Hand-over after the visit to a home-appliance brand that sells only online.

They want a robot vacuum with a mop pad for flats with hard floors and door sills. They plan 100,000 a year. Parcels get thrown about and every return eats their margin, so the packed robot must pass the ISTA 3A parcel test. The battery must stay under 100 Wh, which keeps shipping simple.

What they ask for:
- It drives and turns between chair legs 400 mm apart, and runs under furniture with 110 mm of clear height. Soft bristles may bend aside.
- It weighs under 4 kg.
- It runs on 14.4 V, draws 50 W with everything on, and cleans for 1.5 hours.
- The fan is rated for at least 2,000 Pa.
- It holds at least 0.2 litres of dust and 100 ml of water. Both are emptied or filled without turning the robot over.
- It crosses 10 mm sills and stops at stairs.
- It maps rooms and cleans in rows, also in the dark under beds.
- Owners change everything that wears or clogs at home, with a cross-head screwdriver at most.
- It meets EN 60335-2-2.

It must use the dock they already sell. Two sprung contacts stand under the robot's nose, 90 mm apart and 49 mm in from its front edge, and give 24 V at 1.2 A.

The price aim is 95 euros ex works, without the dock.

Our plant moulds plastics and assembles small appliances. The toolroom builds moulds with side slides but no lifters. On the final line, people drive screws by hand from straight above; the robot may be turned over for it.

**Design reasoning**

**What the chair legs and the bed decide**

The 400 mm gap comes first, because the robot must turn in it as well as pass. A body with a square front reaches corners better. At 350 wide and with its axle in the middle, though, its front corners swing at √(175² + 175²) = 247 mm, and it jams. A round body of 350 turns in its own width and leaves 25 mm a side. Two side brushes sweep the corners instead, reaching 52 mm past the rim.

Mapping in the dark rules out a camera. I take a bought laser rangefinder, which has to look out over the deck. The top panel is at 80 mm and the turret at 98, under the 110 allowed.

**Who gets the floor**

The drive axle lies almost at the centre, with a track of 238 mm, so the robot turns on the spot. The main brush sits just behind the axle and the mop behind that. The mop takes all the floor at the rear, so a rear caster has no place. The single caster goes to the front, between the dock contacts.

That makes balance a problem, because dust and water ride at the rear. The battery therefore lies ahead of the axle, and two sintered steel blocks stand beside the caster. Each is 26 × 32 × 32 mm at 6.8 g/cm³, or 178 g. I estimate the centre of mass 16 mm ahead of the axle, so without the mop the caster carries 34.3 N × 16 / 122.5 = 4.5 N. Without the blocks it would be about 4 mm and 1 N, too little to keep the nose down safely. More cells there would also add weight, but they cost more than pressed iron.

**Keeping the wheels down and the cloth wet**

If the wheels were fixed, the cloth would get either no load or too much. Each wheel hangs on an arm that swings about a pin 66.5 mm ahead of the axle. A tension spring pulls with 14.5 N, 44.5 mm above the pin: 14.5 × 44.5 / 66.5 = 9.7 N on each tyre. Of the robot's 34 N, about 10 then go to the caster and 5 to the cloth. The wheel can drop 27 mm, and a switch reports when it does.

On a 10 mm sill the arm reaches its upper stop and a wheel carries up to 15 N, so it needs 15 N × 0.035 × 0.70 = 0.37 N m. It also needs grip of about 1.0 on the edge, so the tyre has two staggered rows of 24 blocks. The belly clears the floor by 10 mm and slopes up to 16 near the rim, and the caster fork has skid ribs.

**Turning things cheaply**

The price aim decides the drives: brushed motors with our own moulded spur gears. At this volume the gear moulds pay, while brushless motors or bought gearboxes would cost more.

- **Wheels:** 38/12 × (32/12)³ = 60:1. At 0.3 m/s and 12 V the motor leaves about 0.15 N m. I estimate 7 N of drag from cloth, brush and rolling, or 0.12 N m a wheel. Stalled, the wheel would give about 0.8 N m; the driver limits it to 0.52.
- **Main roller:** 7.6:1 and 1,200 rpm. I allow 0.06 N m for bristles that dip 0.8 mm into the floor, and the motor gives just that at this speed. The driver limits a jam to 0.2 N m.
- **Side brushes:** 52:1. On the pack's 14.4 V they hold 150 rpm against a drag of 0.04 N m; stalled they give about 0.18.

The wheel axles run in small ball bearings, and so does the roller at both ends. The slow side brushes run in plain acetal bores. Rangefinder, blower and peristaltic pump come complete with their own drives. Caster, caster roller and mop roller turn freely.

The arms and the case of the roller's gearbox are glass-filled PA6, which holds the gear centres and stands the motors' heat. In the wheel drives, the cluster gears alternate between acetal and PA6.

**From floor to exhaust**

The brush head floats on two pivots and settles on skids. A soft rubber bellows joins it to the bin and folds as the head moves. Air goes through bin, pleated filter, fan duct and blower to slots at the rear.

A bin that pulls out at the back would run into the blower and the tank. Bin and tank therefore lift out upward under one lid. The bin's free room is about 186 × 16 × 46 plus 186 × 41 × 19 mm, less the inlet and finger wells: roughly 0.25 litres. The tank has room for about 115 ml, of which 26 cm² × 4.4 cm less 5 ml for the finger wells, or some 109, go in before the filler's collar traps the air above. Both are clear polycarbonate, so that the owner sees the level.

**Knocks and parcels**

The front half of the rim is a bumper with 4 mm of travel. Two posts run in slots, and each switch trips after 1 mm. At 0.3 m/s the robot can't stop in the other 3 mm, so a flange on the bumper's lower strip meets the chassis and takes the knock. A leaf spring is there to push the bumper out again.

A post on the battery bay ends 0.8 mm under the deck and stops it when someone presses there. Lid and turret cage are polycarbonate, because the open lid levers against the turret. The other outer covers are ABS and the chassis PC-ABS.

**Making the shapes**

Nearly all plastic pieces are injection moulded. Without lifters, an undercut needs a side slide or a window that the other mould half reaches through, unless it is shallow enough to spring off the steel. Where the halves shut on each other, the faces lean 3.5°. The lip over each suspension spring's hook is made through such a window in the wheel case. Contacts and leaf spring are stamped, axles and caster stem are cold headed, and gaskets are die cut.

**Wires and water**

The main board lies flat over the battery, with its sockets round the edge. Leads run along the sides in forked posts. Those to the wheel arms have slack near the pivots. Hoses run under the chassis floor, from tank to pump and on to two outlets over the cloth. Reed switches stop fan and roller when the bin is missing, and the pump when the mop plate is.

**Building and servicing it**

Gearboxes, brush head, fan, bin and tank are built aside. On the line the chassis takes sensors, weights, side brush drives, wheel arms and their cases, then fan, pump, board and rangefinder. Brush head, upper shell, bumper, battery and bottom cover follow. All screws on the line are vertical.

The owner unclips the brush guard to draw out the roller, undoes one screw for each side brush, lifts out the bin for its filter, and unclips the mop plate to pull the cloth off it. For the battery, mop plate and side brushes come off first, then the bottom cover with its eight screws.

**Check against the brief**

- 400 mm gap: met. It turns in a circle of about 370 mm, measured over the arms of the side brushes; only their bristles reach further.
- 110 mm height: met, 98 mm, but the changes for the sills need part of the 12 mm left.
- Under 4 kg: 3.5 kg by estimate, to be weighed.
- 14.4 V and 50 W: 50 W to be tested. The motors, blower, rangefinder and pump add up to 49.5 W by their ratings, which leaves almost nothing for the electronics. The roller motor's 9 W is also only what its shaft gives, since the roller alone takes 0.06 N m × 126 rad/s = 7.5 W; at about 70% efficiency the motor draws 13 W. The blower's driver therefore holds it to 22 W instead of 30. That makes 49.5 + 4 − 8 = 45.5 W, and leaves 50 − 45.5 = 4.5 W for the electronics.
- 1.5 hours: 14.4 × 5.2 = 75 Wh, and 75 / 50 = 1.5 h on a new pack, with no margin for ageing. Even with the blower held back, motors and electronics together come close to 50 W, so that gains little. The cut-out in the roller motor may also end the clean sooner. The pack needs cells of higher capacity, for which the 100 Wh leave room. To be tested.
- Under 100 Wh: met, 75 Wh.
- 2,000 Pa: to be tested at 22 W. The blower is rated for 2,500, but held back it gives about 2,500 × (22/30)^(2/3) = 2,030, and that is an estimate. If it falls short, a more efficient blower must take its place.
- Dust and water: met, about 0.25 litres against 0.2 and 109 ml against 100, both reached from above.
- 10 mm sills: missed, and the grip to be tested. The torque is there, but the grip is doubtful, the brush head rises by less than 5 mm, the belly has no height to spare over a narrow sill, the hubs of the side brushes hang 5 mm lower still, and the front edge of the mop can catch on it. The head must rise 10 mm, the mop's front edge slope, and the belly and those hubs sit higher. The tyre needs a softer rubber that grips with about 1.0, since at 0.6 it would slip on the edge. The deck must rise too, so that the bin keeps its room; whether all this fits in the 12 mm left under the 110 has to be worked out.
- Stairs: to be tested both ways, also on dark floors and over sills. With only the four cliff sensors in the front half, nothing would look down behind when the robot backs up, and it could fall on someone. Two distance switches therefore look down behind the wheels, 51.5 mm from the axle. At a grip of 0.6 the tyres brake with 19 × 0.6 / 3.5 = 3.3 m/s², so from 0.3 m/s the robot stops in 0.3² / (2 × 3.3) = 14 mm, and 6 more for a delay of 20 ms.
- Mapping in the dark and cleaning in rows: to be tested.
- Dock: met in plan, pads 90 mm apart and 49 mm in. Met in power too: charging takes up to 16.8 V × 1.2 A = 20 W of its 24 × 1.2 = 29 W. Whether its contacts still reach them under a higher belly is to be tested.
- Home service: met with one screwdriver for brushes, roller, filter, cloth and battery. Missed for the tyres, whose hubs are pressed on the axles. The tyre must peel off its hub, but it is 35 − 30.5 = 4.5 mm thick over its blocks, and only 3 mm is free beside it in the wheel well. How it gets room there has to be worked out, and then tested, also against slip. The caster roller snaps out with its pin. The pump's tube, the rangefinder's belt and the brushed motors wear too, but all sit under the upper shell except the roller motor, and that has its plug there; a way for the owner to change them is still to be found. The exhaust has no foam, since that would clog under the shell, where the owner can't reach it; this makes the blower louder.
- Parcel test and EN 60335-2-2: to be tested. The box and its cushions have to be designed first.
- 95 euros: not costed, which must be done before release. Brushed motors, moulded gears and iron weights serve it.
- Plant limits: met, no lifters and only vertical screws on the line.

Some weak spots stay open. The turret has no bump switch, so furniture between 80 and 98 mm high can catch it; its cage must get one that stops the wheels. At a full wheel stall the last pinion's teeth would carry 0.8 / 0.0114 = 70 N on a face 5.7 mm wide, about 60 MPa at the root and close to what acetal bears. The motor takes 0.92 A for that, so its driver stops at 0.6 A: 0.8 × 0.6 / 0.92 = 0.52 N m, or 46 N and about 39 MPa, and still more than the 0.37 N m for a sill. The roller motor may reach 90 to 105 °C, an estimate still to be tested. It could burn a hand or soften the ABS nearby, so a thermal cut-out in the motor stops it at 85 °C, and the controller keeps it off until the owner starts it again. At 85 °C it can still burn a hand, so the manual asks for half an hour of cooling before the bottom cover comes off. Since 85 °C lies below the estimate, the cut-out may well end an ordinary clean early. The roller therefore needs a motor that stays cool enough to touch, or air led past this one, and a run of 1.5 hours has to show that it suffices. The leaf spring pushes with only about 0.1 N at rest, while the bumper weighs about 1 N and rubs with some 0.3 N. The leaf must be bent further forward, and the bumper's return against friction needs a test too.

**Not ready for sills or sale**

The changes for the sills, the tyres, the turret, the bumper's spring, the roller motor, the pack and the access to pump, rangefinder and motors aren't in the model that follows yet. All of them hold up its release.

design.py (build123d, millimetres) builds the pieces and their assembly, and ends with product, the parts list, where each made piece names the folder of its shop programs. Its other words: bodies: what moves as one, the first standing still; joins: how the copies of a body hold; joints: a tree, each at 0 in the pose drawn; stops: copies that meet at the end of a range; couples: gears, screws, belts and cables; followers: pushed along until they touch; rolls: how it runs on the floor; springs: their two ends; cables: drawn only; order: each copy with the way it comes from, and how far; show: about six seconds of the product at work; along: threaded on before the wire is fixed; bends: pressed aside as the other moves; yearly: how many are made in a year; spec: the ratings, loads, sizes and flows of such a product; drives: what moves each axis; tools: tool points with their payload. Part 1 of 5:

FILE: design.py
"""Robot vacuum with mop. It stands on its wheels; its front is toward -y, its left side toward +x."""

import math
from collections import defaultdict
from functools import cache

from build123d import *


# Mouldings and screws
WALL, TUB, THIN, RIB = 2.5, 2.0, 1.6, 1.2
DRAFT, LEAST_DRAFT, SHUT_OFF = 1.0, 0.6, 3.5  # the last where the halves of a mould shut on each other
COVE, THIN_COVE, TIGHT_COVE = 1.0, 0.8, 0.6  # radii of inside corners
BOSS, PILOT, CLEAR = 6.0, 2.3, 3.2  # for 2.9 thread-forming screws
SMALL_BOSS, SMALL_PILOT, SMALL_CLEAR = 4.6, 1.7, 2.4  # for 2.2 thread-forming screws
TOWER, WELL = 11.0, 7.6
EAR = 3.5  # lugs that a 9.5 screw passes into the floor
LEAD_IN, DEEP = 0.3, 11  # holes deeper than this have draft
TIGHT, SEATED = 0.06, 0.04  # interference in plastic: of a shaft that carries torque, and of a bearing
PIN_HOLE = 0.99  # of the size of a gear pin
PIN_SLOT = 0.5  # a gear pin's slot in a lid is so much longer than wide
SIDES = (1, -1)  # left, right

# Body
BODY_R, COVER_R, RAMP_R, SEAM_R = 175, 165, 143, 172.6
NOTCH_IN, NOTCH_OUT = (165, 12.4), (175, 16.6)  # where the rear half starts, behind the bumper
BELLY, RIM = 10, 16  # heights of the underside
FLOOR, FLOOR_TOP, SPLIT, DECK, DECK_TOP, TOP = 20.5, 23, 50, 74.5, 77, 80
CHASSIS_R, CHASSIS_REAR_R, PANEL_R, STEP_R = 162, 172, 158, 165.6  # the last at the foot of the upper shell's end walls
COVER_SCREWS = [(s * x, y) for x, y in ((69.3, -122.4), (69.3, -42.2), (122, 66)) for s in SIDES]
MOP_SCREWS = [(s * 70, 128) for s in SIDES]  # hold the cover where the mop plate pulls on it
COVER_SEAT = 13.5
SHELL_SCREWS = [(s * x, y) for x, y in ((84.5, -125), (66, -28), (141, 52)) for s in SIDES] + [(8, 162.2)]
SHELL_SEAT = 62
LABEL_X, LABEL_Y, LABEL_T = 49.4, (-48.8, -9.7), 0.2
VENT_PITCH, VENT_Z = 5.5, (47.5, 69)
VENTS, SOUND_SLOTS = ([-74 - VENT_PITCH * k for k in row] for row in (range(8), range(9, 13)))  # slots for the exhaust and the speaker
WEIGHT, WEIGHTS, WEIGHT_SCREW, WEIGHT_HOLE = (26, 32, 32), [(s * 42, -123.2) for s in SIDES], (3.5, 40), 4

# Top
LID_Y, HINGE_Y, HINGE_X, KNUCKLE, TRUNNION, LID_OPEN = 19, 12, 48, 16, 3, 102
PANEL_SCREWS = [(s * x, y) for x, y in ((102, -84), (72, -6), (HINGE_X + 3, 1)) for s in SIDES]  # the last pair holds the hinges down
PANEL_SEAT = 69.5
LID_T, LID_GRIP, LID_CATCH, MAGNET, MAGNET_Z, MAGNET_GAP = 2.8, (0, 146.5), (0, 127), (8, 3), 75.2, 0.3
LIDAR, LIDAR_Z, LIDAR_TOP, HEAD_D = (0, -32), 59, 72, 60
LIDAR_SCREWS = [(s * 33, LIDAR[1] + t * 21) for s in SIDES for t in SIDES]
TURRET_R, TURRET_TOP, LEG_R, LEG_ANGLES = 37, 98, 34, (90, 210, 330)
KEYS, KEY_D, KEY_RIM, KEY_FOOT = [(s * 13, -108) for s in SIDES], 16, 5.5, 67.1

# Bumper
STRIP_Z, STRIP_R, STRIP_SEAT, BUMPER_END = 18.7, (160, 172.2), 20.3, 8.2
STRIP_SCREW_R, STRIP_SCREW_ANGLES = 169.2, [s * a for a in (10, 37.5, 56, 85.5) for s in SIDES]
BUMPER_TOP, BUMPER_IN, BUMP, SWING = 74, 172.5, 4, 1.4  # it gives straight back, and swings to either side
GUIDES, GUIDE, TONGUES = [(s * 70, -139) for s in SIDES], 6, [(s * 156, -5) for s in SIDES]  # posts that run in the chassis, tongues under it
WALL_SENSOR, WALL_SENSOR_R, WALL_SENSOR_Z = -81, 156, 69.3
HOOD, HOOD_TUBE = (16.4, 9.2, 10), (1.8, 7.2, 7.2)  # light tubes of the wall sensor
EYES, EYE_ANGLE, EYE_Z = (0, WALL_SENSOR + 3), 22, 55  # dark windows
LEAF_T, LEAF_H, LEAF_Y, LEAF_Z, LEAF_FLAT, LEAF_ARM, LEAF_ANGLE, LEAF_BEND = 0.3, 7, -156.5, 42.5, 10, 39.2, 14, 1.2
LEAF_SCREW, LEAF_SEAT, LEAF_TAB = (0, -150), 41, (8, 10)
SWITCH, SWITCH_HOLE, SWITCH_SCREW, STROKE, PRESSED = (12.8, 4.5, 5.8), (3.25, 3), (2, 10), 2, 1.5  # sub-miniature switch; it is deeper by its stroke
BUMP_STROKE, BUMP_SWITCH_Z, SWITCH_GAP = 4.5, 28, 0.2

# Cliff sensors and charging pads
CLIFFS = [(s * a, r) for a, r in ((17, 153), (63, 155)) for s in SIDES]  # angle from the nose, radius of the inner edge
CLIFF_W, CLIFF_D, CLIFF_BOX_W, CLIFF_BOX_D, CLIFF_Z, CLIFF_TOP = 26, 8, 27.8, 13, 14, 33
CLIFF_BOARD, CLIFF_TONGUE, CLIFF_SKIN, BAFFLE_T = (25.6, 10, 1.0), 10.5, 1.4, 3
REAR_CLIFF, REAR_CLIFFS = (13.6, 7, 8), [(s * 117, 50) for s in SIDES]  # distance switches behind the wheels; they fill the gap between chassis and cover
PADS, PAD, PLINTH = [(s * 45, -126.4) for s in SIDES], (20.4, 16), (30.4, 25)
PAD_T, PAD_BEND, PAD_FOLD = 0.4, 0.4, 3

# Caster
CASTER_Y, CASTER_WELL, FORK_D, TRAIL = -133, 48, 45, 9
CASTER_D, CASTER_END_D, CASTER_W, CASTER_PIN, FORK_NOTCH = 26, 18, 21.6, (3, 32), (25.6, 8)
FORK_Z, FORK_WAIST, FORK_TOP, WELL_TOP, STEM_TOP, STEM_D = 7.5, 22, 29, 37, 47, 5
STEM_FOOT, STEM_HEAD, STEM_END, STEM_GROOVE = CASTER_D + 1, (8, 1.6), STEM_TOP + 3, (4, STEM_TOP + 0.1, STEM_TOP + 0.85)

# Drive wheels. An arm is drawn about its axle: u to the rear, v up, w outward from the middle of the tyre.
TRACK, AXLE_Y, TYRE_D, TYRE_W, TREAD, BLOCKS = 238, -1.5, 70, 16, 2, 24
WHEEL_WELL = [(108, -39.7), (125.3, -39.7), (125.3, -51.2), (145.6, -51.2), (145.6, 17.6), (130.3, 17.6), (130.3, 38.5), (108, 38.5)]
HUB_D, AXLE_D, HUB_SEAT, AXLE_W, HUB_END, AXLE_GEAR_W = 61, 4, 3.6, (-7.5, 18.6), -1.4, (5.25, 14.65)
AXLE_COLLAR, ANVIL = (5.4, 4.05), 4.6
ARM_R, ARM_IN, ARM_SEAM, ARM_OUT, ARM_TAPER, ARM_RIB = 14.3, 8.8, 14.5, 24.2, (-9, 17), -47
ARM_PIVOT, ARM_HOOK, ARM_LUG, DROP, RISE = (-66.5, -10.5), (-60.5, 34), -13, 23.5, 1
PIVOT_PIN, SPRING_W, SPRING_END, SPRING_D, SPRING_WIRE = (3, 32), 16, 16.5, 6.5, 0.8
HOOK_NECK, HOOK_LIP, SADDLE_Y = 3, 1.2, (-14, 18)
CASE_SCREWS = [(118, -78), (151, -26), (137, 25)]
CASE_TOPS = (52, 65.8, 74.4)  # roofs over the pivot, the arm and the tyre
DROP_SWITCH_X, LEAD_NOTCH = 99.5, (-54.5, -41.5, 45)

# Gearing
MODULE, FINE_MODULE, SHIFT, BACKLASH = 0.6, 0.5, 0.3, 0.1
PINION_Z, CLUSTER_Z, AXLE_GEAR_Z, ROLLER_GEAR_Z = 12, 32, 38, 34
FINE_PINION_Z, FINE_CLUSTER_Z, BRUSH_GEAR_Z = 10, 36, 40
FACE, FINE_FACE, SHORT_PINION, LONG_PINION, FINE_PINION, HUB_WALL = 3.2, 2.6, 3.8, 6.4, 3.4, 2.4
GEAR_PIN, FINE_PIN, BEARING = 2, 1.5, {"684": (4, 9, 4), "6701": (12, 18, 4)}
WHEEL_MOTOR, BRUSH_MOTOR, ROLLER_MOTOR = (24.4, 30.8, 6.4, 17, 3), (24.4, 18.4, 6.2, 17, 2), (27.7, 38, 10, 16, 2.5)  # sizes 370, 310, 385: can, length, pilot, screw pitch, thread
ARM_PLANES, ARM_PINS = (18.5, 14.7, 10.9), (12, 16, 22)  # of the three cluster gears, from the motor on
PIN_TOP, DRIVE_PLANES = 23.1, (-5.5, -11.6)

# Side brushes. A gearbox is drawn about its output, with the motor along +x.
BRUSH, BRUSH_TURN, BRUSH_HUB_D, BRUSH_RING_D = (106.5, -101.5), 2, 26, 31
BRUSH_ARM_R, BRUSH_ARM_D, BRUSH_R, TUFT_W = 39.5, 5, 80, 11.5
DISH_R, DISH_Z = 40, 14
BRUSH_ROOT_Z, BRUSH_DROOP, BRUSH_SEAT = 14, 14, 8  # free, the tufts would reach 6 below the floor
BOX_R, BOX_MOTOR_R, BOX_MOTOR, BOX_TURN, BOX_TOP = 20.5, 15, (22.5, 0), 160, 38
BOX_SCREWS, BOX_PLANES = [(16, s * 19.5) for s in SIDES], (32.4, 29)

# Main brush. Its gearbox is drawn about the roller: u to the rear, v up, w along x.
ROLLER_Y, ROLLER_D, CORE_D, CORE_X, MOUTH_X = 36, 38, 24, (-80, 85), (-85.3, 90.3)
ROLLER_Z, MOUTH_MID = ROLLER_D / 2, sum(MOUTH_X) / 2
ROW_SWEEP, BLADE_SWEEP, BLADE_T, BLADE_ROOT, ROLLER_TURN = 27, 3.5, 1.2, 10.4, 60
GUARD_X, GUARD_Y, MOUTH_Y, LIP_Y, WIRE_PITCH, WIRE_D = 103.5, (14.1, 72.9), (18.8, 57), 50.3, 59, 1
GUARD_Z, GUARD_TOP, WIRE_Z, SKID_Z = 3, 5.4, 4.4, 0.8  # the head settles on its skids, and bends bristles and blades by their height
WIRE_Y, WIRE_END, WIRE_BEND = (17.3, 60), 4, 1.5
WIRES = [MOUTH_MID + s * WIRE_PITCH / 2 for s in SIDES]
LEDGE_X, LEDGE_Y, LEDGE_Z = 86, 76.6, 10.6
GRIP_X, GRIP_Y, SKID_X, SKID_Y = (31.6, 48.4), 63.8, (96.5, 101.2), (39, 59)
CHAMBER_R, CHAMBER_X, CAP_X, CAP_D = 20, (-86, 94), (91.2, 97.3), 13
FLOAT_PIVOT, FLOAT, SINK, FLOAT_ARM_X, FLOAT_PIN = (-16, 17.9), 5, 2.5, (70, 76), 4.4
FINGER_X, FINGER_Y, FINGER_Z, HEAD_STOP = (54, 66), (LEDGE_Y - THIN, 80.3), (15.6, 17.4), (79, 96, 70, 82)  # stops of the floating head
CORE_BORE, CORE_KEY, NECK_D = 18.2, (2.4, 10.3, 8), 10
HEAD_FRONT, CLAMP_X, CLAMP_SCREW_Y, CLAMP_PEG_Y = 10.5, 80, -25, -31
CHIMNEY_X, CHIMNEY_Y, CHIMNEY_TOP = 35, (42, 55.8), 42
ROOF_Y, ROOF_Z, ROOF_HOLE, FOLD = (23, 64), (49, 51), 4.5, (8, 45)  # the roof over the head, and the bellows that hangs in it
GUARD_HOOKS, LATCH_TRAVEL, LATCH_Y, LATCH_Z, CATCH_W = (-55, 60), 3, 68.5, 8.1, 5
LATCH_X, LATCH_NOSE, LATCH_SCREWS, LATCH_SPRING = (-68, -16), -51, [(x, LATCH_Y) for x in (-22, -61)], (13, 4, 0.4)
DRIVE_MOTOR, DRIVE_SEAM, DRIVE_SQUARE, DRIVE_DEPTH = (-33, 22), -99, 7, 6
DRIVE_MOUNTS, DRIVE_SCREWS = [(-3, 22), (24.5, -2)], [(-14.3, 26.7), (10.5, 9), (-44, 9.3)]

# Bin, fan and water
BIN_X, BIN_Y, BIN_Z, SHELF_Y, SHELF_Z = 95, (24, 100.5), 26, 65, 53
SEAL_Z, SEAL_W, SEAL_SEAT, BIN_WINDOW_Z, BIN_RIB_Y = (69.5, 72.5), 3, 4.2, (72.9, 75.4), 87
BIN_CATCH, BIN_FOOT, FLAP_PEGS, FLAP_Z = 62, (0, 93), [(MOUTH_MID + s * 22, 38) for s in SIDES], 60
BIN_NIB, NIB_RAMP = 0.8, 35  # height of the cover's nibs, and the angle of their upper ramp to the pull
GATE_RELIEF = (7, 0.8)  # width and depth of a dimple that clears the stub of a neighbour's gate
BIN_TAB, BIN_MAGNET = (24, 72.7), (76, 34)  # width and foot of the notch that the cover is opened by
FILTER_X, FILTER_Y, FILTER_H, GASKET_W, OUTLET_X, OUTLET_Z = 62, (83.7, 95.5), 41, 3.5, (-58, -3), (32, 41.5)
FAN, FAN_D, FAN_Z, FAN_TOP, FAN_INLET, DUCT_Y, DUCT_Z = (-30, 136), 58, 46.5, 64.5, 30, 101.7, FLOOR_TOP + 1
FAN_SCREWS = [(-57, 116), (-0.6, 116), (-0.9, 155.4)]
FAN_MOUTH, EXHAUST_X, EXHAUST_Y, EXHAUST_Z, EXHAUST_T = (-34, 3, 21), (-60, -68.5, -117.5), 118, (FAN_Z, 70), 1.2
TANK_X, TANK_Y, TANK_R, TANK_Z, FILLER, FILLER_D, VALVE = (12, 98), 104, 154, 24, (30, 133), 16, (54, 117)
PLUG_SEAT, TANK_WELLS = DECK + 0.8, [(x, 118.7) for x in (51, 70)]
PUMP, PUMP_D, PUMP_SCREWS, HOSE_Z = (111, 92), 22, [(111, 92 + s * 15) for s in SIDES], FLOOR - 2.5
NOZZLES, SPEAKER, SPEAKER_D = [(s * 31, 100) for s in SIDES], (-118, 88), 28
REED, REED_LUG = (14, 5, 4), (8, 9)  # reed switches tell that the bin and the mop plate are in; width and height of the lug that each is glued to

# Mop
MOP_FRONT, MOP_CORNER, MOP_SHOULDER, MOP_NOTCH = 78.6, (128.5, 87), (143, 97.5), (21, 156)
MOP_WHEEL_Y, MOP_WHEEL, MOP_PIN = 165.5, (7, 5.5), (2, 10)
CLOTH_T, BINDING, PIPING = 3, 3.5, 5.5
MOP_HOOKS, MOP_PEGS, MOP_MAGNET, MOP_WHEEL_Z = [(s * 70, 118) for s in SIDES], [(s * 98, 92) for s in SIDES], (121, 95), 4.7
CLIP_W, CLIP_BARB = 7, 0.85  # the hooks catch by 0.65, and let go with 20 N each
TAPE_R, TAPE_ANGLES, LOOP_PITCH, SEAM = (155, 165), (12, 54), 2.4, (0.4, 0.15)  # the tapes lie between the stitched seams; angles from the tail
CORD_D, CORD_X, CORD_Y, PIPING_T = 3.2, 119, 82.8, 0.9

# Battery and boards
BATTERY, BATTERY_Y, BATTERY_Z, BAY_TOP = (133, 38, 38), -84.5, 13, 51.3
CONNECTOR, CONNECTOR_AT, CONNECTOR_Z, CONNECTOR_PITCH = (14, 6.4), (48, -55), (13.2, 19, 33), 4.2  # the pack plugs in from below, behind its bay
PACK_LEAD = (12, 16.5)  # x and z at which the lead leaves the pack
BOARD_X, BOARD_Y, BOARD_Z, BOARD_T = 70, (-144, -73), 60, 1.6
BOARD_SCREWS = [(s * x, y) for x, y in ((44, -96), (16, -137)) for s in SIDES]
ENCODER_D, ENCODER_T, ENCODER_W, ENCODER_SOCKET, TERMINAL = 24, 1.0, -24, 8, 8
DECK_POST = (0, -68)
BOARD_CORNER, BOARD_POSTS = (36, -120), [(s * x, y) for x, y in ((16, -101), (62, -84)) for s in SIDES]
REAR_SOCKETS = {"right drop": -65, "speaker": -57.5, "fan": -46.5, "roller": -35, "right rear cliff": -18, "left rear cliff": 18, "rangefinder": 29.5, "battery": 43, "reeds": 56, "left drop": 65}  # x
SIDE_SOCKETS = {"wheel": -86.8, "extra": -98, "brush": -106.4, "side cliff": -114.8}  # y; the extra one is the pump's on the left, the wall sensor's on the right
CORNER_SOCKETS = {"front cliff": 8, "pad": 20, "bump": 30}  # along the cut corner
CABLE_Z, CABLE_FORKS = 64, [(s * x, y) for x, y in ((79, -40), (102, 72)) for s in SIDES]


def polar(r, angle, about=(0, 0)):
    return about[0] + r * math.cos(math.radians(angle)), about[1] + r * math.sin(math.radians(angle))


def rim(r, angle):
    """A point at an angle from the nose, positive toward the left side."""
    return polar(r, angle - 90)


def apex(a, from_a, b, from_b):
    """The point at these distances from a and b, left of the line from a to b."""
    span = math.dist(a, b)
    opening = math.acos((from_a**2 + span**2 - from_b**2) / (2 * from_a * span))
    return polar(from_a, math.degrees(math.atan2(b[1] - a[1], b[0] - a[0]) + opening), a)


def phases(shafts, meshes, first=0):
    """The angle of each shaft of a train, from its output on, at which the teeth interleave."""
    angles = [first]
    for a, b, (teeth_a, teeth_b) in zip(shafts, shafts[1:], meshes):
        line = math.degrees(math.atan2(b[1] - a[1], b[0] - a[0]))
        angles.append(line + 180 + 180 / teeth_b - (angles[-1] - line) * teeth_a / teeth_b)
    return angles


def lean(height, draft=LEAST_DRAFT):
    return height * math.tan(math.radians(draft))


# Shafts of the three gear trains, each from its output to its motor
STAGE, FINE_STAGE = MODULE * (PINION_Z + CLUSTER_Z) / 2, FINE_MODULE * (FINE_PINION_Z + FINE_CLUSTER_Z) / 2
ARM_MOTOR = (-48.5, 14)
ARM_THIRD = polar(MODULE * (PINION_Z + AXLE_GEAR_Z) / 2, 151)
ARM_SECOND = polar(STAGE, 194, ARM_THIRD)
ARM_SHAFTS = [(0, 0), ARM_THIRD, ARM_SECOND, apex(ARM_MOTOR, STAGE, ARM_SECOND, STAGE), ARM_MOTOR]
ARM_MESHES = [(AXLE_GEAR_Z, PINION_Z)] + [(CLUSTER_Z, PINION_Z)] * 3
ARM_SCREWS = [(-16.5, -8), (-21.5, 19.3), (-39.5, -1.5)]
BOX_SECOND = polar(FINE_MODULE * (FINE_PINION_Z + BRUSH_GEAR_Z) / 2, 25)
BOX_SHAFTS = [(0, 0), BOX_SECOND, apex(BOX_MOTOR, FINE_STAGE, BOX_SECOND, FINE_STAGE), BOX_MOTOR]
BOX_MESHES = [(BRUSH_GEAR_Z, FINE_PINION_Z)] + [(FINE_CLUSTER_Z, FINE_PINION_Z)] * 2
DRIVE_IDLER = polar(MODULE * (CLUSTER_Z + ROLLER_GEAR_Z) / 2, 150)
DRIVE_SHAFTS = [(0, 0), DRIVE_IDLER, apex(DRIVE_IDLER, STAGE, DRIVE_MOTOR, STAGE), DRIVE_MOTOR]
DRIVE_MESHES = [(ROLLER_GEAR_Z, CLUSTER_Z), (CLUSTER_Z, PINION_Z), (CLUSTER_Z, PINION_Z)]

# Worked out from the sizes above
WHEEL_X, AXLE_Z = TRACK / 2, TYRE_D / 2
PIVOT_Y, PIVOT_Z = AXLE_Y + ARM_PIVOT[0], AXLE_Z + ARM_PIVOT[1]
MOTOR_DROPPED = (Vector(ARM_MOTOR) - Vector(ARM_PIVOT)).rotate(Axis.Z, -DROP) + Vector(PIVOT_Y, PIVOT_Z)
DROP_STOP_Y = MOTOR_DROPPED.X + ARM_R
SWITCHES = [(x, y + GUIDE / 2 + BUMP_STROKE + 2 * SWITCH_GAP, BUMP_SWITCH_Z) for x, y in GUIDES]
SWITCHES += [(s * DROP_SWITCH_X, DROP_STOP_Y - 0.3 + STROKE + SWITCH_GAP - PRESSED, round(MOTOR_DROPPED.Y - SWITCH[2] / 2)) for s in SIDES]
STROKES = [BUMP_STROKE] * 2 + [STROKE] * 2
REEDS = [Pos(BIN_MAGNET[0], BIN_Y[0] - 5.5, ROOF_Z[1]) * Rot(0, 0, 180), Pos(PUMP[0] + PUMP_D / 2 + 3, MOP_MAGNET[1], FLOOR_TOP) * Rot(0, 0, -90)]  # upright, like their magnets' axes
SWITCH_SCREWS = [(x + s * SWITCH_HOLE[0], y + SWITCH_HOLE[1] + stroke, z) for (x, y, z), stroke, s in zip(SWITCHES, STROKES, (1, -1, -1, 1))]
STRIP_SCREWS = [rim(STRIP_SCREW_R, a) for a in STRIP_SCREW_ANGLES]
LEGS = [polar(LEG_R, a, LIDAR) for a in LEG_ANGLES]
BRUSHES = [(s * BRUSH[0], BRUSH[1]) for s in SIDES]
BRUSH_GAP = rim(COVER_R, 46.4)  # where the chassis is open beside a side brush
BOX_TURNS = [90 + s * (BOX_TURN - 90) for s in SIDES]
BOXES = [Pos(*at) * Rot(0, 0, turn) for at, turn in zip(BRUSHES, BOX_TURNS)]
SPRING_FITTED = SPRING_END - ARM_HOOK[0]
CLIFF_PLACES = [Pos(*rim(r, a)) * Rot(0, 0, a + 180) for a, r in CLIFFS]  # local +y points outward
WALL_SENSOR_PLACE = Pos(*rim(WALL_SENSOR_R, WALL_SENSOR)) * Rot(0, 0, WALL_SENSOR + 180)
TAPE_PLACES = [Rot(0, 0, 180 - s * sum(TAPE_ANGLES) / 2) for s in SIDES]
CORNER_ANGLE = math.degrees(math.atan2(BOARD_CORNER[1] - BOARD_Y[0], BOARD_X - BOARD_CORNER[0]))
LEFT_SOCKETS = {name: (BOARD_X, y, 0) for name, y in SIDE_SOCKETS.items()}
LEFT_SOCKETS |= {name: (*polar(along, CORNER_ANGLE, (BOARD_CORNER[0], BOARD_Y[0])), CORNER_ANGLE - 90) for name, along in CORNER_SOCKETS.items()}
SOCKETS = {name: (x, BOARD_Y[1], 90) for name, x in REAR_SOCKETS.items()}  # x, y, and the angle that the mouth faces
SOCKETS |= {f"{hand} {name}": (s * x, y, 90 + s * (facing - 90)) for name, (x, y, facing) in LEFT_SOCKETS.items() for s, hand in zip(SIDES, ("left", "right"))}
UP_STOP = FLOAT_PIVOT[1] + (Vector(LEDGE_Y, LEDGE_Z + WALL) - Vector(FLOAT_PIVOT)).rotate(Axis.Z, FLOAT).Y
DOWN_STOP = FLOAT_PIVOT[1] + (Vector(FINGER_Y[1], FINGER_Z[0]) - Vector(FLOAT_PIVOT)).rotate(Axis.Z, -SINK).Y
NOTCH_SLOPE = (NOTCH_OUT[1] - NOTCH_IN[1]) / (NOTCH_OUT[0] - NOTCH_IN[0])


# ---------------------------------------------------------------- sketches


def rect(x0, x1, y0, y1, r=0):
    with BuildSketch() as sketch:
        with Locations(((x0 + x1) / 2, (y0 + y1) / 2)):
            RectangleRounded(abs(x1 - x0), abs(y1 - y0), r) if r else Rectangle(abs(x1 - x0), abs(y1 - y0))
    return sketch.sketch


def oblong(width, depth, r=0, at=(0, 0)):
    return rect(at[0] - width / 2, at[0] + width / 2, at[1] - depth / 2, at[1] + depth / 2, r)


def circle(d, *centres):
    with BuildSketch() as sketch:
        with Locations(*(centres or [(0, 0)])):
            Circle(d / 2)
    return sketch.sketch


def ring(outside, inside, *centres):
    return circle(outside, *centres) - circle(inside, *centres)


def hexagon(across_flats):
    with BuildSketch() as sketch:
        RegularPolygon(across_flats / 2, 6, major_radius=False)
    return sketch.sketch


def polygon(corners, r=0):
    """Corners are (x, y) or (x, y, radius); r rounds those that have no radius of their own."""
    points = [tuple(c[:2]) for c in corners]
    area = sum(a[0] * b[1] - b[0] * a[1] for a, b in zip(points, points[1:] + points[:1]))
    with BuildSketch() as sketch:
        Polygon(*(points if area > 0 else points[::-1]), align=None)
        for corner in corners:
            if radius := corner[2] if len(corner) > 2 else r:
                fillet(sketch.vertices().sort_by_distance((*corner[:2], 0))[0], radius)
    return sketch.sketch


def rounded(outline, r):
    with BuildSketch() as sketch:
        add(outline)
        fillet(sketch.vertices(), r)
    return sketch.sketch


def inset(outline, by):
    with BuildSketch() as sketch:
        add(outline)
        offset(amount=-by, kind=Kind.INTERSECTION)
    return sketch.sketch


def both(outline):
    """An outline on the left side, and its mirror image on the right."""
    with BuildSketch() as sketch:
        add(outline)
        mirror(about=Plane.YZ)
    return sketch.sketch


def hull(*discs):
    """The outline of a band stretched round discs (x, y, radius)."""
    outermost = [max(discs, key=lambda d: d[2] + Vector(d[:2]).dot(Vector(polar(1, a + 0.5)))) for a in range(360)]
    touched = [d for d, before in zip(outermost, outermost[-1:] + outermost) if d != before]
    pairs = list(zip(touched, touched[1:] + touched[:1]))
    normals = [math.degrees(math.atan2(b[1] - a[1], b[0] - a[0]) - math.acos((a[2] - b[2]) / math.dist(a[:2], b[:2]))) for a, b in pairs]
    with BuildSketch() as sketch:
        with BuildLine():
            for (a, b), normal, following in zip(pairs, normals, normals[1:] + normals[:1]):
                Line(polar(a[2], normal, a), polar(b[2], normal, b))
                CenterArc(b[:2], b[2], normal, (following - normal) % 360)
        make_face()
    return sketch.sketch


def sector(angle, middle=0):
    return polygon([(0, 0), rim(200, middle - angle / 2), rim(200, middle + angle / 2)])


@cache
def teeth(count, module, shift):
    """A spur gear with 20 degree involute flanks and a tooth on +x."""
    pitch, pressure = module * count / 2, math.radians(20)
    base, tip, root = pitch * math.cos(pressure), pitch + module * (1 + shift), pitch - module * (1.25 - shift)
    thickness = module * (math.pi / 2 + 2 * shift * math.tan(pressure)) - BACKLASH / 2

    def half(r):
        roll = math.acos(min(base / r, 1))
        return math.degrees(thickness / 2 / pitch + math.tan(pressure) - pressure - math.tan(roll) + roll)

    foot = base if base > root + 0.05 else root
    flank = [foot, foot + 0.4 * (tip - foot), tip]
    edges = []
    for k in range(count):
        at = 360 * k / count
        for side in (-1, 1):
            edges.append(Edge.make_three_point_arc(*(polar(r, at + side * half(r)) for r in flank)))
            if foot > root:
                edges.append(Edge.make_line(polar(root, at + side * half(foot)), polar(foot, at + side * half(foot))))
        edges.append(Edge.make_line(polar(tip, at - half(tip)), polar(tip, at + half(tip))))
        edges.append(Edge.make_line(polar(root, at + half(foot)), polar(root, at + 360 / count - half(foot))))
    return Sketch([Face(Wire(edges))])


# ---------------------------------------------------------------- features


def prism(sketch, z0, z1, draft=DRAFT):
    """The sketch at z0, extruded to z1; it narrows on the way by the draft."""
    way, solids = (0, 0, math.copysign(1, z1 - z0)), []
    for face in sketch.faces():
        solid = extrude(Pos(0, 0, z0) * face, abs(z1 - z0), dir=way, mode=Mode.PRIVATE).solid()
        if draft:
            walls = [f for f in solid.faces() if f.bounding_box().size.Z > 1e-3]
            solid = solid.draft(walls, Plane((0, 0, z0), z_dir=way), draft)
        solids.append(solid)
    return Part(solids)


def turned(profile, at=(0, 0)):
    """A profile of (radius, z) or (radius, z, fillet), revolved about an upright axis."""
    return Pos(*at) * revolve(Plane.XZ * polygon(profile), Axis.Z, mode=Mode.PRIVATE)


def along_x(sketch, x0, x1, draft=0):
    """A sketch in (y, z), extruded along x."""
    return Plane.YZ.location * prism(sketch, x0, x1, draft)


def along_y(sketch, y0, y1, draft=0):
    """A sketch in (x, z), extruded along y."""
    return Plane.XZ.location * prism(sketch, -y0, -y1, draft)


def pad(sketch, z0, z1, draft=DRAFT):
    add(prism(sketch, z0, z1, draft))


def pocket(sketch, z0, z1, draft=DRAFT):
    cut(prism(sketch, z0, z1, draft))


def pierce(sketch, z0, z1):
    pocket(sketch, z0, z1, 0)


def cut(solid):
    add(solid, mode=Mode.SUBTRACT)


def bore(d, z0, z1, *centres, drafted=False):
    """Cored holes from z0 to z1, with a lead-in at z0."""
    way, depth = math.copysign(LEAD_IN, z1 - z0), abs(z1 - z0)
    mouth = d / 2 + (lean(depth) if drafted or depth > DEEP else 0)
    pin = turned([(0, z0), (mouth + LEAD_IN, z0), (mouth, z0 + way), (d / 2, z1), (0, z1)])
    with Locations(*(centres or [(0, 0)])):
        cut(pin)


def pin_slot(d, z0, z1, at, toward):
    """A slot d wide for a pin, with a lead-in at z0. It points to another pin, so that their distance may scatter."""
    mouth, step = d + 2 * lean(abs(z1 - z0)), z0 + math.copysign(LEAD_IN, z1 - z0)
    with Locations(Pos(*at) * Rot(0, 0, math.degrees(math.atan2(toward[1] - at[1], toward[0] - at[0])))):
        for wide, end, draft in ((mouth, z1, LEAST_DRAFT), (mouth + 2 * LEAD_IN, step, 46)):
            pocket(hull((-PIN_SLOT / 2, 0, wide / 2), (PIN_SLOT / 2, 0, wide / 2)), z0, end, draft)


def pilot(d, z0, z1, *centres):
    """Tapered holes for thread-forming screws; they have the size d where the thread grips."""
    bore(d - 2 * lean(abs(z1 - z0) - 3), z0, z1, *centres, drafted=True)


def shaft(d, z0, z1, *centres, lead=LEAD_IN):
    """Round pins from z0 to z1, with a lead-in at z1."""
    way = math.copysign(lead, z1 - z0)
    pin = turned([(0, z0), (d / 2, z0), (d / 2, z1 - way), (d / 2 - lead, z1), (0, z1)])
    with Locations(*(centres or [(0, 0)])):
        add(pin)


def corners(solid, inside=True):
    """The sharp inside corners of a solid, or its sharp outside edges."""
    sides, sharp = defaultdict(list), ShapeList()
    for face in solid.faces():
        for edge in face.edges():
            sides[edge].append(face.normal_at(edge @ 0.5))
    for edge, normals in sides.items():
        turn = normals[0].cross(normals[-1]).dot(edge % 0.5)
        if (-turn if inside else turn) > 0.3:
            sharp.append(edge)
    return sharp


def level(edges, *heights):
    """Those edges that lie flat at one of the heights."""
    return ShapeList(edge for edge in edges for z in heights if all(abs((edge @ t).Z - z) < 0.01 for t in (0, 0.5, 1)))


def blended(form, rim, inside, outside):
    """The form with its corners rounded, but for those at the height of its rim."""
    form = form.solid()
    for is_inside, radius in ((True, inside), (False, outside)):
        edges = corners(form, is_inside)
        if edges := edges - level(edges, rim):
            form = form.fillet(radius, edges)
    return form


def mirrored(piece, plane):
    with BuildPart() as other_hand:
        add(mirror(piece, plane, mode=Mode.PRIVATE))
    return other_hand.part


# ---------------------------------------------------------------- body


def rear_half(back=0):
    """All that lies behind the notches in which the bumper ends."""
    edge = [(x, NOTCH_IN[1] + NOTCH_SLOPE * (x - NOTCH_IN[0]) + back) for x in (150, 190)] + [(190, 190)]
    return polygon(edge + [(-x, y) for x, y in reversed(edge)])


def belly(lift):
    """All that lies above the underside, raised by lift: a flat, a ramp to the rim, and a dish round each side brush."""
    above = turned([(0, BELLY + lift), (RAMP_R, BELLY + lift), (COVER_R - 1, RIM + lift), (180 + lift, RIM + lift), (180 + lift, 30 + lift), (0, 30 + lift)])
    slope = (DISH_Z - BELLY) / (DISH_R - BRUSH_RING_D / 2)
    dish = [(0, 5), (DISH_R + 5, 5), (DISH_R + 5, BELLY + lift - 5 * slope), (10, BELLY + lift + (DISH_R - 10) * slope), (0, BELLY + lift + (DISH_R - 10) * slope)]
    return above - [turned(dish, at) for at in BRUSHES]


def label_outline(gap=0):
    x, (front, back) = LABEL_X + gap, (LABEL_Y[0] - gap, LABEL_Y[1] + gap)
    return polygon([(-x, front + 4.5, 1), (-x + 4.5, front, 1), (x, front), (x, back), (-x, back)], 4)


def make_bottom_cover():
    with BuildPart() as cover:
        add(belly(0))
        cut(belly(WALL))
        add(prism(circle(2 * COVER_R) + (circle(2 * SEAM_R) & rear_half()), 0, 30, 0), mode=Mode.INTERSECT)
        top = BELLY + WALL
        pad(circle(TOWER, *COVER_SCREWS, *MOP_SCREWS), top - 0.3, COVER_SEAT + WALL)
        pad(both(oblong(RIB, 34, at=(22, BATTERY_Y)) + oblong(RIB, 34, at=(52, BATTERY_Y))), top - 0.3, BATTERY_Z, 0)
        pad(rect(-60, 60, -50, -50 + RIB) + rect(-60, 60, -RIB, 0) + both(rect(20, 20 + RIB, -50, 0) + rect(60 - RIB, 60, -50, 0)), top - 0.3, top + 2.5, 0)
        pad(ring(6, 3, VALVE), top - 0.3, HOSE_Z - 2.6, 0)  # backs the spigot as the tank is pushed on
        pierce(both(rect(FINGER_X[0] - 1, FINGER_X[1] + 1, FINGER_Y[0], FINGER_Y[1] + 1.5, 1)), DOWN_STOP, top)
        pierce(rect(DRIVE_SEAM - 3, CHAMBER_X[0] + 1, HEAD_FRONT - 2, GUARD_Y[0], 1), BELLY + RIB, top)  # the roller's gearbox sinks into this
        # openings for wheels, brushes, caster, pads and cliff sensors
        pierce(both(polygon(WHEEL_WELL, 1.8)), 0, 30)
        pierce(rect(-GUARD_X - 1.3, GUARD_X + 1.3, GUARD_Y[0] - 1.5, GUARD_Y[1] + 1.2, 1.2) + rect(-LEDGE_X - 1, LEDGE_X + 1, 60, LEDGE_Y + 0.8, 1.2), 0, 30)
        pierce(circle(BRUSH_RING_D, *BRUSHES) + circle(CASTER_WELL, (0, CASTER_Y)), 0, 30)
        with Locations(*REAR_CLIFFS):
            pierce(oblong(REAR_CLIFF[0] + 1, REAR_CLIFF[1] + 1, 1), 0, 30)
        with Locations(*PADS):
            pierce(oblong(PLINTH[0] + 0.7, PLINTH[1] + 0.7, 5.3), 0, 30)
        x = CLIFF_W / 2 + 0.3
        with Locations(*CLIFF_PLACES):
            pierce(polygon([(x, 0, 1.8), (x, 9.5, 2.5), (x + 7, 13), (-x - 7, 13), (-x, 9.5, 2.5), (-x, 0, 1.8)]), 0, 30)
        # screw wells, water outlets, and the holes that the mop plate clips into
        pocket(circle(WELL, *COVER_SCREWS, *MOP_SCREWS), BELLY - 1, COVER_SEAT)
        pierce(circle(CLEAR, *COVER_SCREWS, *MOP_SCREWS), 0, 30)
        bore(3.6, top, BELLY - 1, *NOZZLES)
        bore(4.2, BELLY, top + 1, *MOP_PEGS)
        with Locations(*MOP_HOOKS):
            pierce(rect(-CLIP_W / 2 - 0.3, CLIP_W / 2 + 0.3, -2.2, 0.9), 0, 30)
        pierce(label_outline(0.3), 0, BELLY + LABEL_T)
    return cover.part


def make_rating_label():
    with BuildPart() as label:
        pad(label_outline(), 0, LABEL_T, 0)
    return label.part


def bay_outline(grow=0):
    return oblong(BATTERY[0] + 1 + 2 * grow, BATTERY[1] + 1 + 2 * grow, 2 + grow, (0, BATTERY_Y))


def lead_notch():
    """Where the pack's lead leaves the bay."""
    return prism(oblong(10, 8, at=(PACK_LEAD[0], BATTERY_Y + BATTERY[1] / 2 + 1)), DISH_Z - 1, FLOOR - 1)


def roof_span():
    """How far the roof over the brush head reaches, clear of its motor and gearbox. Its open sides lean"""
    x = GUARD_X + 10
    return prism(polygon([(x, 0), (x, ROOF_Y[1]), (-x, ROOF_Y[1]), (-x, ROOF_Y[0]), (-42, ROOF_Y[0], 3), (-42, 0)]), ROOF_Z[1], FLOOR, -SHUT_OFF)


def roof_form(wall):
    """The outside of the roof, or with a wall the room under it."""
    x, top = GUARD_X + 2.5 - wall, ROOF_Z[1] - min(wall, TUB)
    hood = prism(rect(-x, x, HEAD_FRONT - 2.2 + wall, ROOF_Y[1] + 3 + wall), FLOOR_TOP, top, LEAST_DRAFT).solid()
    return blended(hood, FLOOR_TOP, COVE, COVE) if wall else hood.fillet(COVE + TUB, level(hood.edges(), top))


def head_opening():
    """The hole in the chassis for the brush head, its motor and its arms."""
    x, back = GUARD_X + 0.3, LEDGE_Y + 9
    return polygon([(x, HEAD_FRONT, 0), (x, 66), (LEDGE_X + 2, 66), (LEDGE_X + 2, back), (-LEDGE_X - 2, back), (-LEDGE_X - 2, 66), (-x, 66), (-x, -12.8), (-44, -12.8), (-44, HEAD_FRONT)], 1)

def make_chassis():
    caster = (0, CASTER_Y)
    case_screws = [(s * x, y) for s in SIDES for x, y in CASE_SCREWS]
    clamp_screws = [(s * CLAMP_X, CLAMP_SCREW_Y) for s in SIDES]
    inner, outer = GUARD_X + 0.3, GUARD_X + 2.5
    with BuildPart() as chassis:
        # floor, front wall and rear rim
        pad(circle(2 * CHASSIS_R) + (circle(2 * CHASSIS_REAR_R) & rear_half(3.5)), FLOOR, FLOOR_TOP, 0)
        pad(ring(2 * CHASSIS_R, 2 * CHASSIS_R - 4.4) & rect(-170, 170, -170, 10), FLOOR_TOP, SPLIT, LEAST_DRAFT)
        pad(ring(2 * CHASSIS_REAR_R, 2 * CHASSIS_REAR_R - 4.4) & rect(-180, 180, 24, 180), FLOOR_TOP, SPLIT, LEAST_DRAFT)
        pocket(rect(EXHAUST_X[2] - 1, EXHAUST_X[0] + 1, 115, 180), SPLIT + 1, FAN_Z - EXHAUST_T)
        pad(oblong(TUB, 14, at=(VENTS[3], 138.2)), FLOOR_TOP, FAN_Z - EXHAUST_T, LEAST_DRAFT)  # carries the exhaust duct
        pocket(rect(-34, 34, -170, -150), SPLIT + 1, WELL_TOP + WALL)
        # battery bay, caster well, and the plinths of the charging pads
        add(blended(prism(bay_outline(TUB), FLOOR_TOP, BAY_TOP + WALL, LEAST_DRAFT), FLOOR_TOP, COVE, COVE + TUB))
        pad(bay_outline(TUB), FLOOR, DISH_Z)
        with Locations(*PADS):
            pad(oblong(PLINTH[0] + 0.3, PLINTH[1] + 0.3, 5.1), FLOOR, BELLY)
        well = circle(CASTER_WELL + 3.8, caster) + rect(-9, 9, CASTER_Y + 22, CASTER_Y + 28)
        pad(well, FLOOR, RIM + 1.2)
        pad(well + rect(-9, 9, -CHASSIS_R + 1, CASTER_Y - 22), FLOOR_TOP, WELL_TOP + WALL)
        # a roof over the brush head holds the top of its bellows
        add(roof_form(0) & roof_span())
        # tall ribs, forks that the cables lie in, and towers for the upper shell and the rangefinder
        pad(both(rect(12, 12 + TUB, -64, 9) + rect(54, 54 + TUB, -48, -14)) + rect(-54 - TUB, -54, -64, -48) + rect(-62, 62, -29, -29 + TUB), FLOOR_TOP, FLOOR_TOP + 20)
        pad(both(rect(128, 163, 51, 51 + TUB) + rect(128, 128 + TUB, 51, 71)), FLOOR_TOP, FLOOR_TOP + 20)
        with Locations(*CABLE_FORKS):
            pad(oblong(9.4, 2.6), FLOOR_TOP, CABLE_Z + 5, LEAST_DRAFT)
        pad(circle(TOWER + 0.8, *SHELL_SCREWS[:-1]), FLOOR_TOP, SHELL_SEAT)
        pad(circle(TOWER - 1, *LIDAR_SCREWS), FLOOR_TOP, LIDAR_Z - 8)
        # all of these are rounded into the floor and each other, but where the wheel cases stand against the roof
        joints = corners(chassis.part).filter_by(lambda edge: edge.length > 2 * TUB)
        fillet(joints - joints.filter_by(lambda edge: abs(abs(edge.center().X) - outer) < 0.1 and 0 < edge.center().Y < ROOF_Y[1]), COVE)
        # seats of the cliff sensors
        cheeks = both(rect(CLIFF_BOX_W / 2 - 1, CLIFF_BOX_W / 2 + 3.2, 0.3, 12))
        pad((Sketch() + [place * cheeks for place in CLIFF_PLACES]) & circle(2 * CHASSIS_R - 1.4), FLOOR_TOP, CLIFF_TOP - 1)
        with Locations(*CLIFF_PLACES):
            pocket(rect(-CLIFF_BOX_W / 2 - 0.5, CLIFF_BOX_W / 2 + 0.5, -0.3, 20), SPLIT + 1, FLOOR_TOP, LEAST_DRAFT)
            pocket(rect(-CLIFF_BOX_W / 2 - 1.6, CLIFF_BOX_W / 2 + 1.6, 1.7, 4.0), CLIFF_TOP, FLOOR_TOP, LEAST_DRAFT)
            pierce(rect(-CLIFF_W / 2 - 0.15, CLIFF_W / 2 + 0.15, 0.15, 20, 1), FLOOR - 1, FLOOR_TOP + 1)
        # seats of the side brush gearboxes
        pocket(both(hull((*BRUSH, BOX_R + 0.8), (*BRUSH_GAP, BOX_R + 1.9))), SPLIT + 1, FLOOR_TOP, LEAST_DRAFT)
        pierce(both(hull((*BRUSH, BRUSH_RING_D / 2), (*BRUSH_GAP, BOX_R + 1.5))), FLOOR - 1, FLOOR_TOP)
        pocket(circle(BRUSH_RING_D + 2 * THIN_COVE, *BRUSHES), FLOOR_TOP, FLOOR_TOP - COVE, 45)
        with Locations(*BOXES):
            pierce(circle(SMALL_CLEAR, *BOX_SCREWS), FLOOR - 1, FLOOR_TOP + 1)
        # the rooms of the battery and the caster
        cut(blended(prism(bay_outline(0), DISH_Z - 1, BAY_TOP, LEAST_DRAFT), DISH_Z - 1, COVE, COVE))
        cut(blended(prism(circle(CASTER_WELL + 0.2, caster), RIM, WELL_TOP), RIM, COVE, COVE))
        cut(lead_notch())
        pierce(oblong(CONNECTOR[0] + 0.3, CONNECTOR[1] + 0.3, 0, CONNECTOR_AT), FLOOR - 1, FLOOR_TOP + 1)
        pad(circle(STEM_D + 4, caster), WELL_TOP + 1, STEM_TOP)
        pad(circle(STEM_D + 4, caster), WELL_TOP + 1, WELL_TOP - 0.9, 0)
        bore(STEM_D + 0.15, WELL_TOP - 0.9, STEM_TOP + 0.5, caster)
        # the plinths are hollow, with slots for the pads and a boss for each weight
        with Locations(*PADS):
            cut(blended(prism(oblong(PLINTH[0] - 3.2, PLINTH[1] - 3.2, 3.5), FLOOR_TOP + 1, BELLY + THIN), FLOOR_TOP + 1, THIN_COVE, THIN_COVE))
            pierce(both(oblong(1.5, PAD[1] + 0.1, at=(PAD[0] / 2 - 0.7, 0))), BELLY - 1, BELLY + 3)
        pad(circle(BOSS + 0.8, *WEIGHTS), BELLY + THIN, FLOOR_TOP)
        pilot(WEIGHT_SCREW[0] - 0.7, FLOOR_TOP, BELLY + 4, *WEIGHTS)
        # the room under the roof, and two pads on it that carry the bin
        cut(roof_form(outer - inner))
        pierce(chimney_outline(ROOF_HOLE), *ROOF_Z)
        pad(both(oblong(THIN, 20, at=(BIN_X - 7, 42))), ROOF_Z[1], SHELF_Z, 0)
        # ribs round the brush head, under the bin and round the tank
        pad(both(rect(inner, outer, -15, 68)), FLOOR_TOP, FLOOR_TOP + 12)
        pad(both(rect(BIN_X + 0.6, BIN_X + 2.8, 67, BIN_Y[1] - 20)), FLOOR_TOP, FLOOR_TOP + 20)
        pad(both(rect(40, 40 + THIN, -29, 8)) + rect(-40 - THIN, -40, -64, -29) + rect(-62, 62, -29, -29 + THIN) + rect(-42, 62, -2.6, -2.6 + THIN), FLOOR, FLOOR - 5)
        with Locations(*CABLE_FORKS):
            pocket(oblong(4.6, 4), CABLE_Z + 6, CABLE_Z - 4)
        pad(rect(-90, 90, BIN_RIB_Y, BIN_RIB_Y + THIN) + both(rect(20, 20 + THIN, BIN_RIB_Y, 98) + rect(80, 80 + THIN, BIN_RIB_Y, 98)), FLOOR_TOP, BIN_Z, 0)
        pad(inset(tank_outline(), -1.2) - inset(tank_outline(), 0.4), FLOOR_TOP, FLOOR_TOP + 5)
        pad(ring(22, 19, FILLER) + ring(9, 6, (86, 113)), FLOOR_TOP, TANK_Z, 0)
        pad(ring(SPEAKER_D + 3.2, SPEAKER_D + 0.2, SPEAKER) + ring(SPEAKER_D + 1, SPEAKER_D - 3, SPEAKER), FLOOR_TOP, FLOOR_TOP + 1, 0)
        pad(ring(SPEAKER_D + 3.2, SPEAKER_D + 0.2, SPEAKER), FLOOR_TOP + 1, FLOOR_TOP + 4)
        # the rear tower is tied to the rim; all towers are hollow; bosses for all else
        pad(circle(TOWER + 0.8, SHELL_SCREWS[-1]), FLOOR_TOP, SHELL_SEAT)
        pad(oblong(TUB, 5, at=(SHELL_SCREWS[-1][0], CHASSIS_REAR_R - 3.6)), FLOOR_TOP, SPLIT - 1, LEAST_DRAFT)
        pocket(circle(WELL + 0.4, *SHELL_SCREWS), FLOOR, SHELL_SEAT - WALL)
        pierce(circle(CLEAR, *SHELL_SCREWS), SHELL_SEAT - 3, SHELL_SEAT + 1)
        pocket(circle(WELL - 1, *LIDAR_SCREWS), FLOOR, LIDAR_Z - 8 - WALL)
        pad(circle(BOSS, *LIDAR_SCREWS), LIDAR_Z - 8, LIDAR_Z)
        pilot(PILOT, LIDAR_Z, LIDAR_Z - 8.4, *LIDAR_SCREWS)
        for places, foot in ((BOARD_SCREWS[:2], BAY_TOP + WALL), (BOARD_SCREWS[2:], WELL_TOP + WALL)):
            pad(circle(SMALL_BOSS + 0.6, *places), foot, BOARD_Z, LEAST_DRAFT)
        pilot(SMALL_PILOT, BOARD_Z, BOARD_Z - 7, *BOARD_SCREWS)
        pad(circle(3, *BOARD_POSTS), BAY_TOP + WALL, BOARD_Z)
        pad(circle(BOSS, DECK_POST), BAY_TOP + 1, DECK - GATE_RELIEF[1])  # stops the middle of the upper shell when it is pressed; the gate is on its end
        pad(circle(BOSS + 0.4, *COVER_SCREWS, *MOP_SCREWS), FLOOR, COVER_SEAT + WALL)
        pad(circle(BOSS, *COVER_SCREWS), FLOOR_TOP, FLOOR_TOP + 2.5, 0)
        pad(circle(BOSS, *case_screws, *PUMP_SCREWS), FLOOR, FLOOR - 3.5)
        pilot(PILOT, FLOOR_TOP, FLOOR - 4, *case_screws, *PUMP_SCREWS)
        pad(circle(BOSS, *clamp_screws), FLOOR_TOP, FLOOR_TOP + 6)
        pilot(PILOT, FLOOR, FLOOR_TOP + 7, *clamp_screws)
        pierce(circle(2.6, *((s * CLAMP_X, CLAMP_PEG_Y) for s in SIDES)) + circle(CLEAR, *FAN_SCREWS), FLOOR - 1, FLOOR_TOP + 1)
        # holder of the leaf spring
        pad(circle(SMALL_BOSS + 1, LEAF_SCREW), WELL_TOP + 1, LEAF_SEAT, 0)
        pad(circle(SMALL_BOSS, LEAF_SCREW), WELL_TOP + 1, WELL_TOP - 2.5)
        pilot(SMALL_PILOT, LEAF_SEAT, WELL_TOP - 3, LEAF_SCREW)
        pad(both(rect(6.5, 8.5, LEAF_Y + 0.05, LEAF_Y + 4)), WELL_TOP + 1, LEAF_Z + LEAF_H)
        # a boss and a peg for each bumper and wheel-drop switch, posts of the wall sensor
        for (middle, _, _), (x, y, z) in zip(SWITCHES, SWITCH_SCREWS):
            pad(circle(SMALL_BOSS + 0.2, (x, y)) + oblong(10, 2.6, at=(middle, y)), FLOOR_TOP, z)
            pilot(SWITCH_SCREW[0] - 0.45, z, z - 6, (x, y))
            shaft(SWITCH_SCREW[0] - 0.1, z, z + 3, (2 * middle - x, y))
        with Locations(WALL_SENSOR_PLACE):
            half = CLIFF_BOARD[0] / 2
            pad(both(rect(half - 1.6, half + 2.2, -1.9, 4.8)), FLOOR_TOP, SPLIT, LEAST_DRAFT)
            pad(both(rect(half - 1.3, half + 1.9, -1.6, 2.2)), SPLIT, WALL_SENSOR_Z + CLIFF_BOARD[1] / 2 - COVE, LEAST_DRAFT)
            pocket(rect(-half - 0.25, half + 0.25, -0.2, 1.2), WALL_SENSOR_Z + 6, WALL_SENSOR_Z - CLIFF_BOARD[1] / 2, LEAST_DRAFT)
        # a lug behind each reed switch
        with Locations(*REEDS):
            pad(oblong(REED_LUG[0], THIN, at=(0, (REED[2] + THIN) / 2)), 0, REED_LUG[1], LEAST_DRAFT)
        # openings
        pilot(PILOT, COVER_SEAT + WALL, FLOOR_TOP + 1, *COVER_SCREWS, *MOP_SCREWS)
        pierce(head_opening(), FLOOR - 1, FLOOR_TOP + 1)
        lug = [WHEEL_X + ARM_LUG - 0.5, WHEEL_X + ARM_IN + THIN + 0.5]
        pierce(both(polygon([(lug[0], PIVOT_Y - 4.5), (lug[1], PIVOT_Y - 4.5), (lug[1], -54), (145.8, -54), (145.8, 17.8), (130.5, 17.8), (130.5, 38.7), (107.8, 38.7), (107.8, -34), (lug[0], -34)], 1)), FLOOR - 1, FLOOR_TOP + 1)
        with Locations(*GUIDES):
            pierce(hull((0, 0.3, GUIDE / 2 + 0.3), (0, BUMP + 0.3, GUIDE / 2 + 0.3)), FLOOR - 1, FLOOR_TOP + 1)
        pierce(circle(PUMP_D + 0.6, PUMP) + rect(PUMP[0] - 14.5, PUMP[0], PUMP[1] - 10.5, PUMP[1] + 10.5, 1) + circle(3, SPEAKER, *(polar(7, 60 * k, SPEAKER) for k in range(6))), FLOOR - 1, FLOOR_TOP + 1)
        bore(3.05, FLOOR, FLOOR_TOP + 1, VALVE)
        pierce(circle(4.4, *REAR_CLIFFS), FLOOR - 1, FLOOR_TOP + 1)  # for the leads of the rear cliff sensors
        pocket(circle(GATE_RELIEF[0], BIN_FOOT), FLOOR_TOP, FLOOR_TOP - GATE_RELIEF[1], 45)  # clears the bin's gate
        # lips that stop the brush head as it rises, and carry the bin; cheeks for the water outlets
        pad(both(rect(*HEAD_STOP)), UP_STOP, BIN_Z)
        with Locations(*NOZZLES):
            pad(oblong(5, 8) - oblong(6, 5.1), FLOOR, FLOOR - 3, 0)
    return chassis.part


def make_counterweight():
    """Two of them put the centre of mass 16 ahead of the axle, so that it stays on its caster without the mop, with bin and tank full."""
    with BuildPart() as weight:
        pad(oblong(*WEIGHT[:2], 2), 0, WEIGHT[2], 0)
        pierce(circle(WEIGHT_HOLE), 0, WEIGHT[2])
    return weight.part


def bin_outline(grow=0):
    return rect(-BIN_X - grow, BIN_X + grow, BIN_Y[0] - grow, BIN_Y[1] + grow, 6 + grow)


@cache
def tank_outline():
    return rounded(circle(2 * TANK_R) & rect(*TANK_X, TANK_Y, TANK_R + 10), 5)


def shell_form(wall):
    """The outside of the upper shell, or with a wall the room in it. Its rear half has a raised rim."""
    foot = RIM - wall
    skirt = [(BODY_R - wall + lean(wall), foot), (BODY_R - wall - lean(TOP - wall - RIM), TOP - wall, 4 - wall)]
    rear = turned([(0, foot), *skirt, (PANEL_R + 0.6 + wall, TOP - wall), (PANEL_R + 0.5 + wall, DECK_TOP - wall), (0, DECK_TOP - wall)])
    front = prism(circle(2 * (CHASSIS_R - wall)), SPLIT - wall, DECK_TOP - wall, LEAST_DRAFT)
    return (rear & prism(rear_half(wall * 1.1), foot, TOP + 1, LEAST_DRAFT)) + front


def vent_slots():
    slots = [rect(x - 1.5, x + 1.5, *VENT_Z, 1.4) for x in VENTS + SOUND_SLOTS]
    return along_y(Sketch() + slots, SPEAKER[1], 220) - prism(circle(2 * COVER_R), 0, TOP, 0)


def shell_notches():
    """For the wall sensor and the dock receivers to look through."""
    return [WALL_SENSOR_PLACE * prism(rect(-9, 9, 0, 12), DECK - 0.3, SPLIT, -SHUT_OFF), prism(rect(-11.6, 11.6, -170, -150), DECK - 1, SPLIT, -SHUT_OFF)]


def shell_step(top):
    """The cone along which the edge of the upper shell climbs from its rear skirt to its front one."""
    return prism(circle(2 * STEP_R), RIM, top, SHUT_OFF)


def cover_rebate():
    """Takes the rim of the bottom cover."""
    return prism(circle(2 * SEAM_R + 0.7), RIM, RIM + WALL + 0.3, SHUT_OFF)


def make_upper_shell():
    collar = 60
    with BuildPart() as shell:
        add(shell_form(0))
        cut(shell_form(WALL))
        # wells of the bin and the tank; they and the skirts are rounded into the deck
        pad(bin_outline(2.8), DECK + 1, collar)
        pad(inset(tank_outline(), -2.8), DECK + 1, collar)
        fillet(level(corners(shell.part), DECK, TOP - WALL).filter_by(lambda edge: edge.length > 2 * TUB), WALL / 2)
        cut([shell_step(SPLIT), cover_rebate()])
        pocket(bin_outline(0.5), DECK_TOP, collar)
        pocket(inset(tank_outline(), -0.5), DECK_TOP, collar)
        pierce(circle(HEAD_D + 3, LIDAR) + circle(SMALL_CLEAR, *LEGS) + circle(KEY_D + 6, *KEYS), DECK - 1, TOP)
        # bosses on the chassis towers, cups for the top panel, seats for the lid
        pad(circle(BOSS + 0.4, *SHELL_SCREWS[:-1]), DECK + 1, SHELL_SEAT)
        pad(circle(BOSS + 0.4, SHELL_SCREWS[-1]), TOP - 1, SHELL_SEAT)
        pilot(PILOT, SHELL_SEAT, DECK, *SHELL_SCREWS[:-1])
        pilot(PILOT, SHELL_SEAT, TOP - WALL, SHELL_SCREWS[-1])
        pad(circle(TOWER, *PANEL_SCREWS), DECK + 1, PANEL_SEAT - WALL)
        pocket(circle(BOSS + 0.8, *PANEL_SCREWS), DECK_TOP, PANEL_SEAT)
        pierce(circle(CLEAR, *PANEL_SCREWS), PANEL_SEAT - 3, DECK)
        with Locations(*((s * HINGE_X, HINGE_Y) for s in SIDES)):
            pad(oblong(KNUCKLE + 12, 7, 1), DECK + 1, DECK - 1.2, 0)
            pierce(oblong(KNUCKLE + 8.4, TRUNNION + 0.3), TOP, DECK_TOP - TRUNNION / 2 - 0.05)
            pierce(oblong(KNUCKLE + 0.6, 9), TOP, DECK - 3)
        # a dish under the lid's finger hole, and a cup for the magnet
        pad(oblong(22, 22.6, 9.5, LID_GRIP), DECK + 0.2, DECK - 5.5)
        pocket(oblong(18, 18.6, 7.5, LID_GRIP), DECK_TOP, DECK - 3.5)
        pad(circle(MAGNET[0] + 6.8, LID_CATCH), DECK + 0.2, MAGNET_Z - MAGNET[1] - THIN)
        pocket(circle(MAGNET[0] + 3.6, LID_CATCH), DECK_TOP, MAGNET_Z)
        pierce(circle(MAGNET[0] + 0.1, LID_CATCH), MAGNET_Z, MAGNET_Z - MAGNET[1])
        # tongues that hold the cliff sensors down
        for place in CLIFF_PLACES:
            tongue = ring(2 * CHASSIS_R, 2 * (CHASSIS_R - WALL)) & place * both(rect(CLIFF_TONGUE - 2, CLIFF_TONGUE + 2, 0, 20))
            pad(tongue, SPLIT, CLIFF_TOP + 0.05, LEAST_DRAFT)
        cut(shell_notches())
        pad(rect(-1, 1, -CHASSIS_R + 1.5, BOARD_Y[0] - 0.5), DECK + 0.2, BOARD_Z + 1)  # parts the view of the two dock receivers
        cut(vent_slots())
    return shell.part
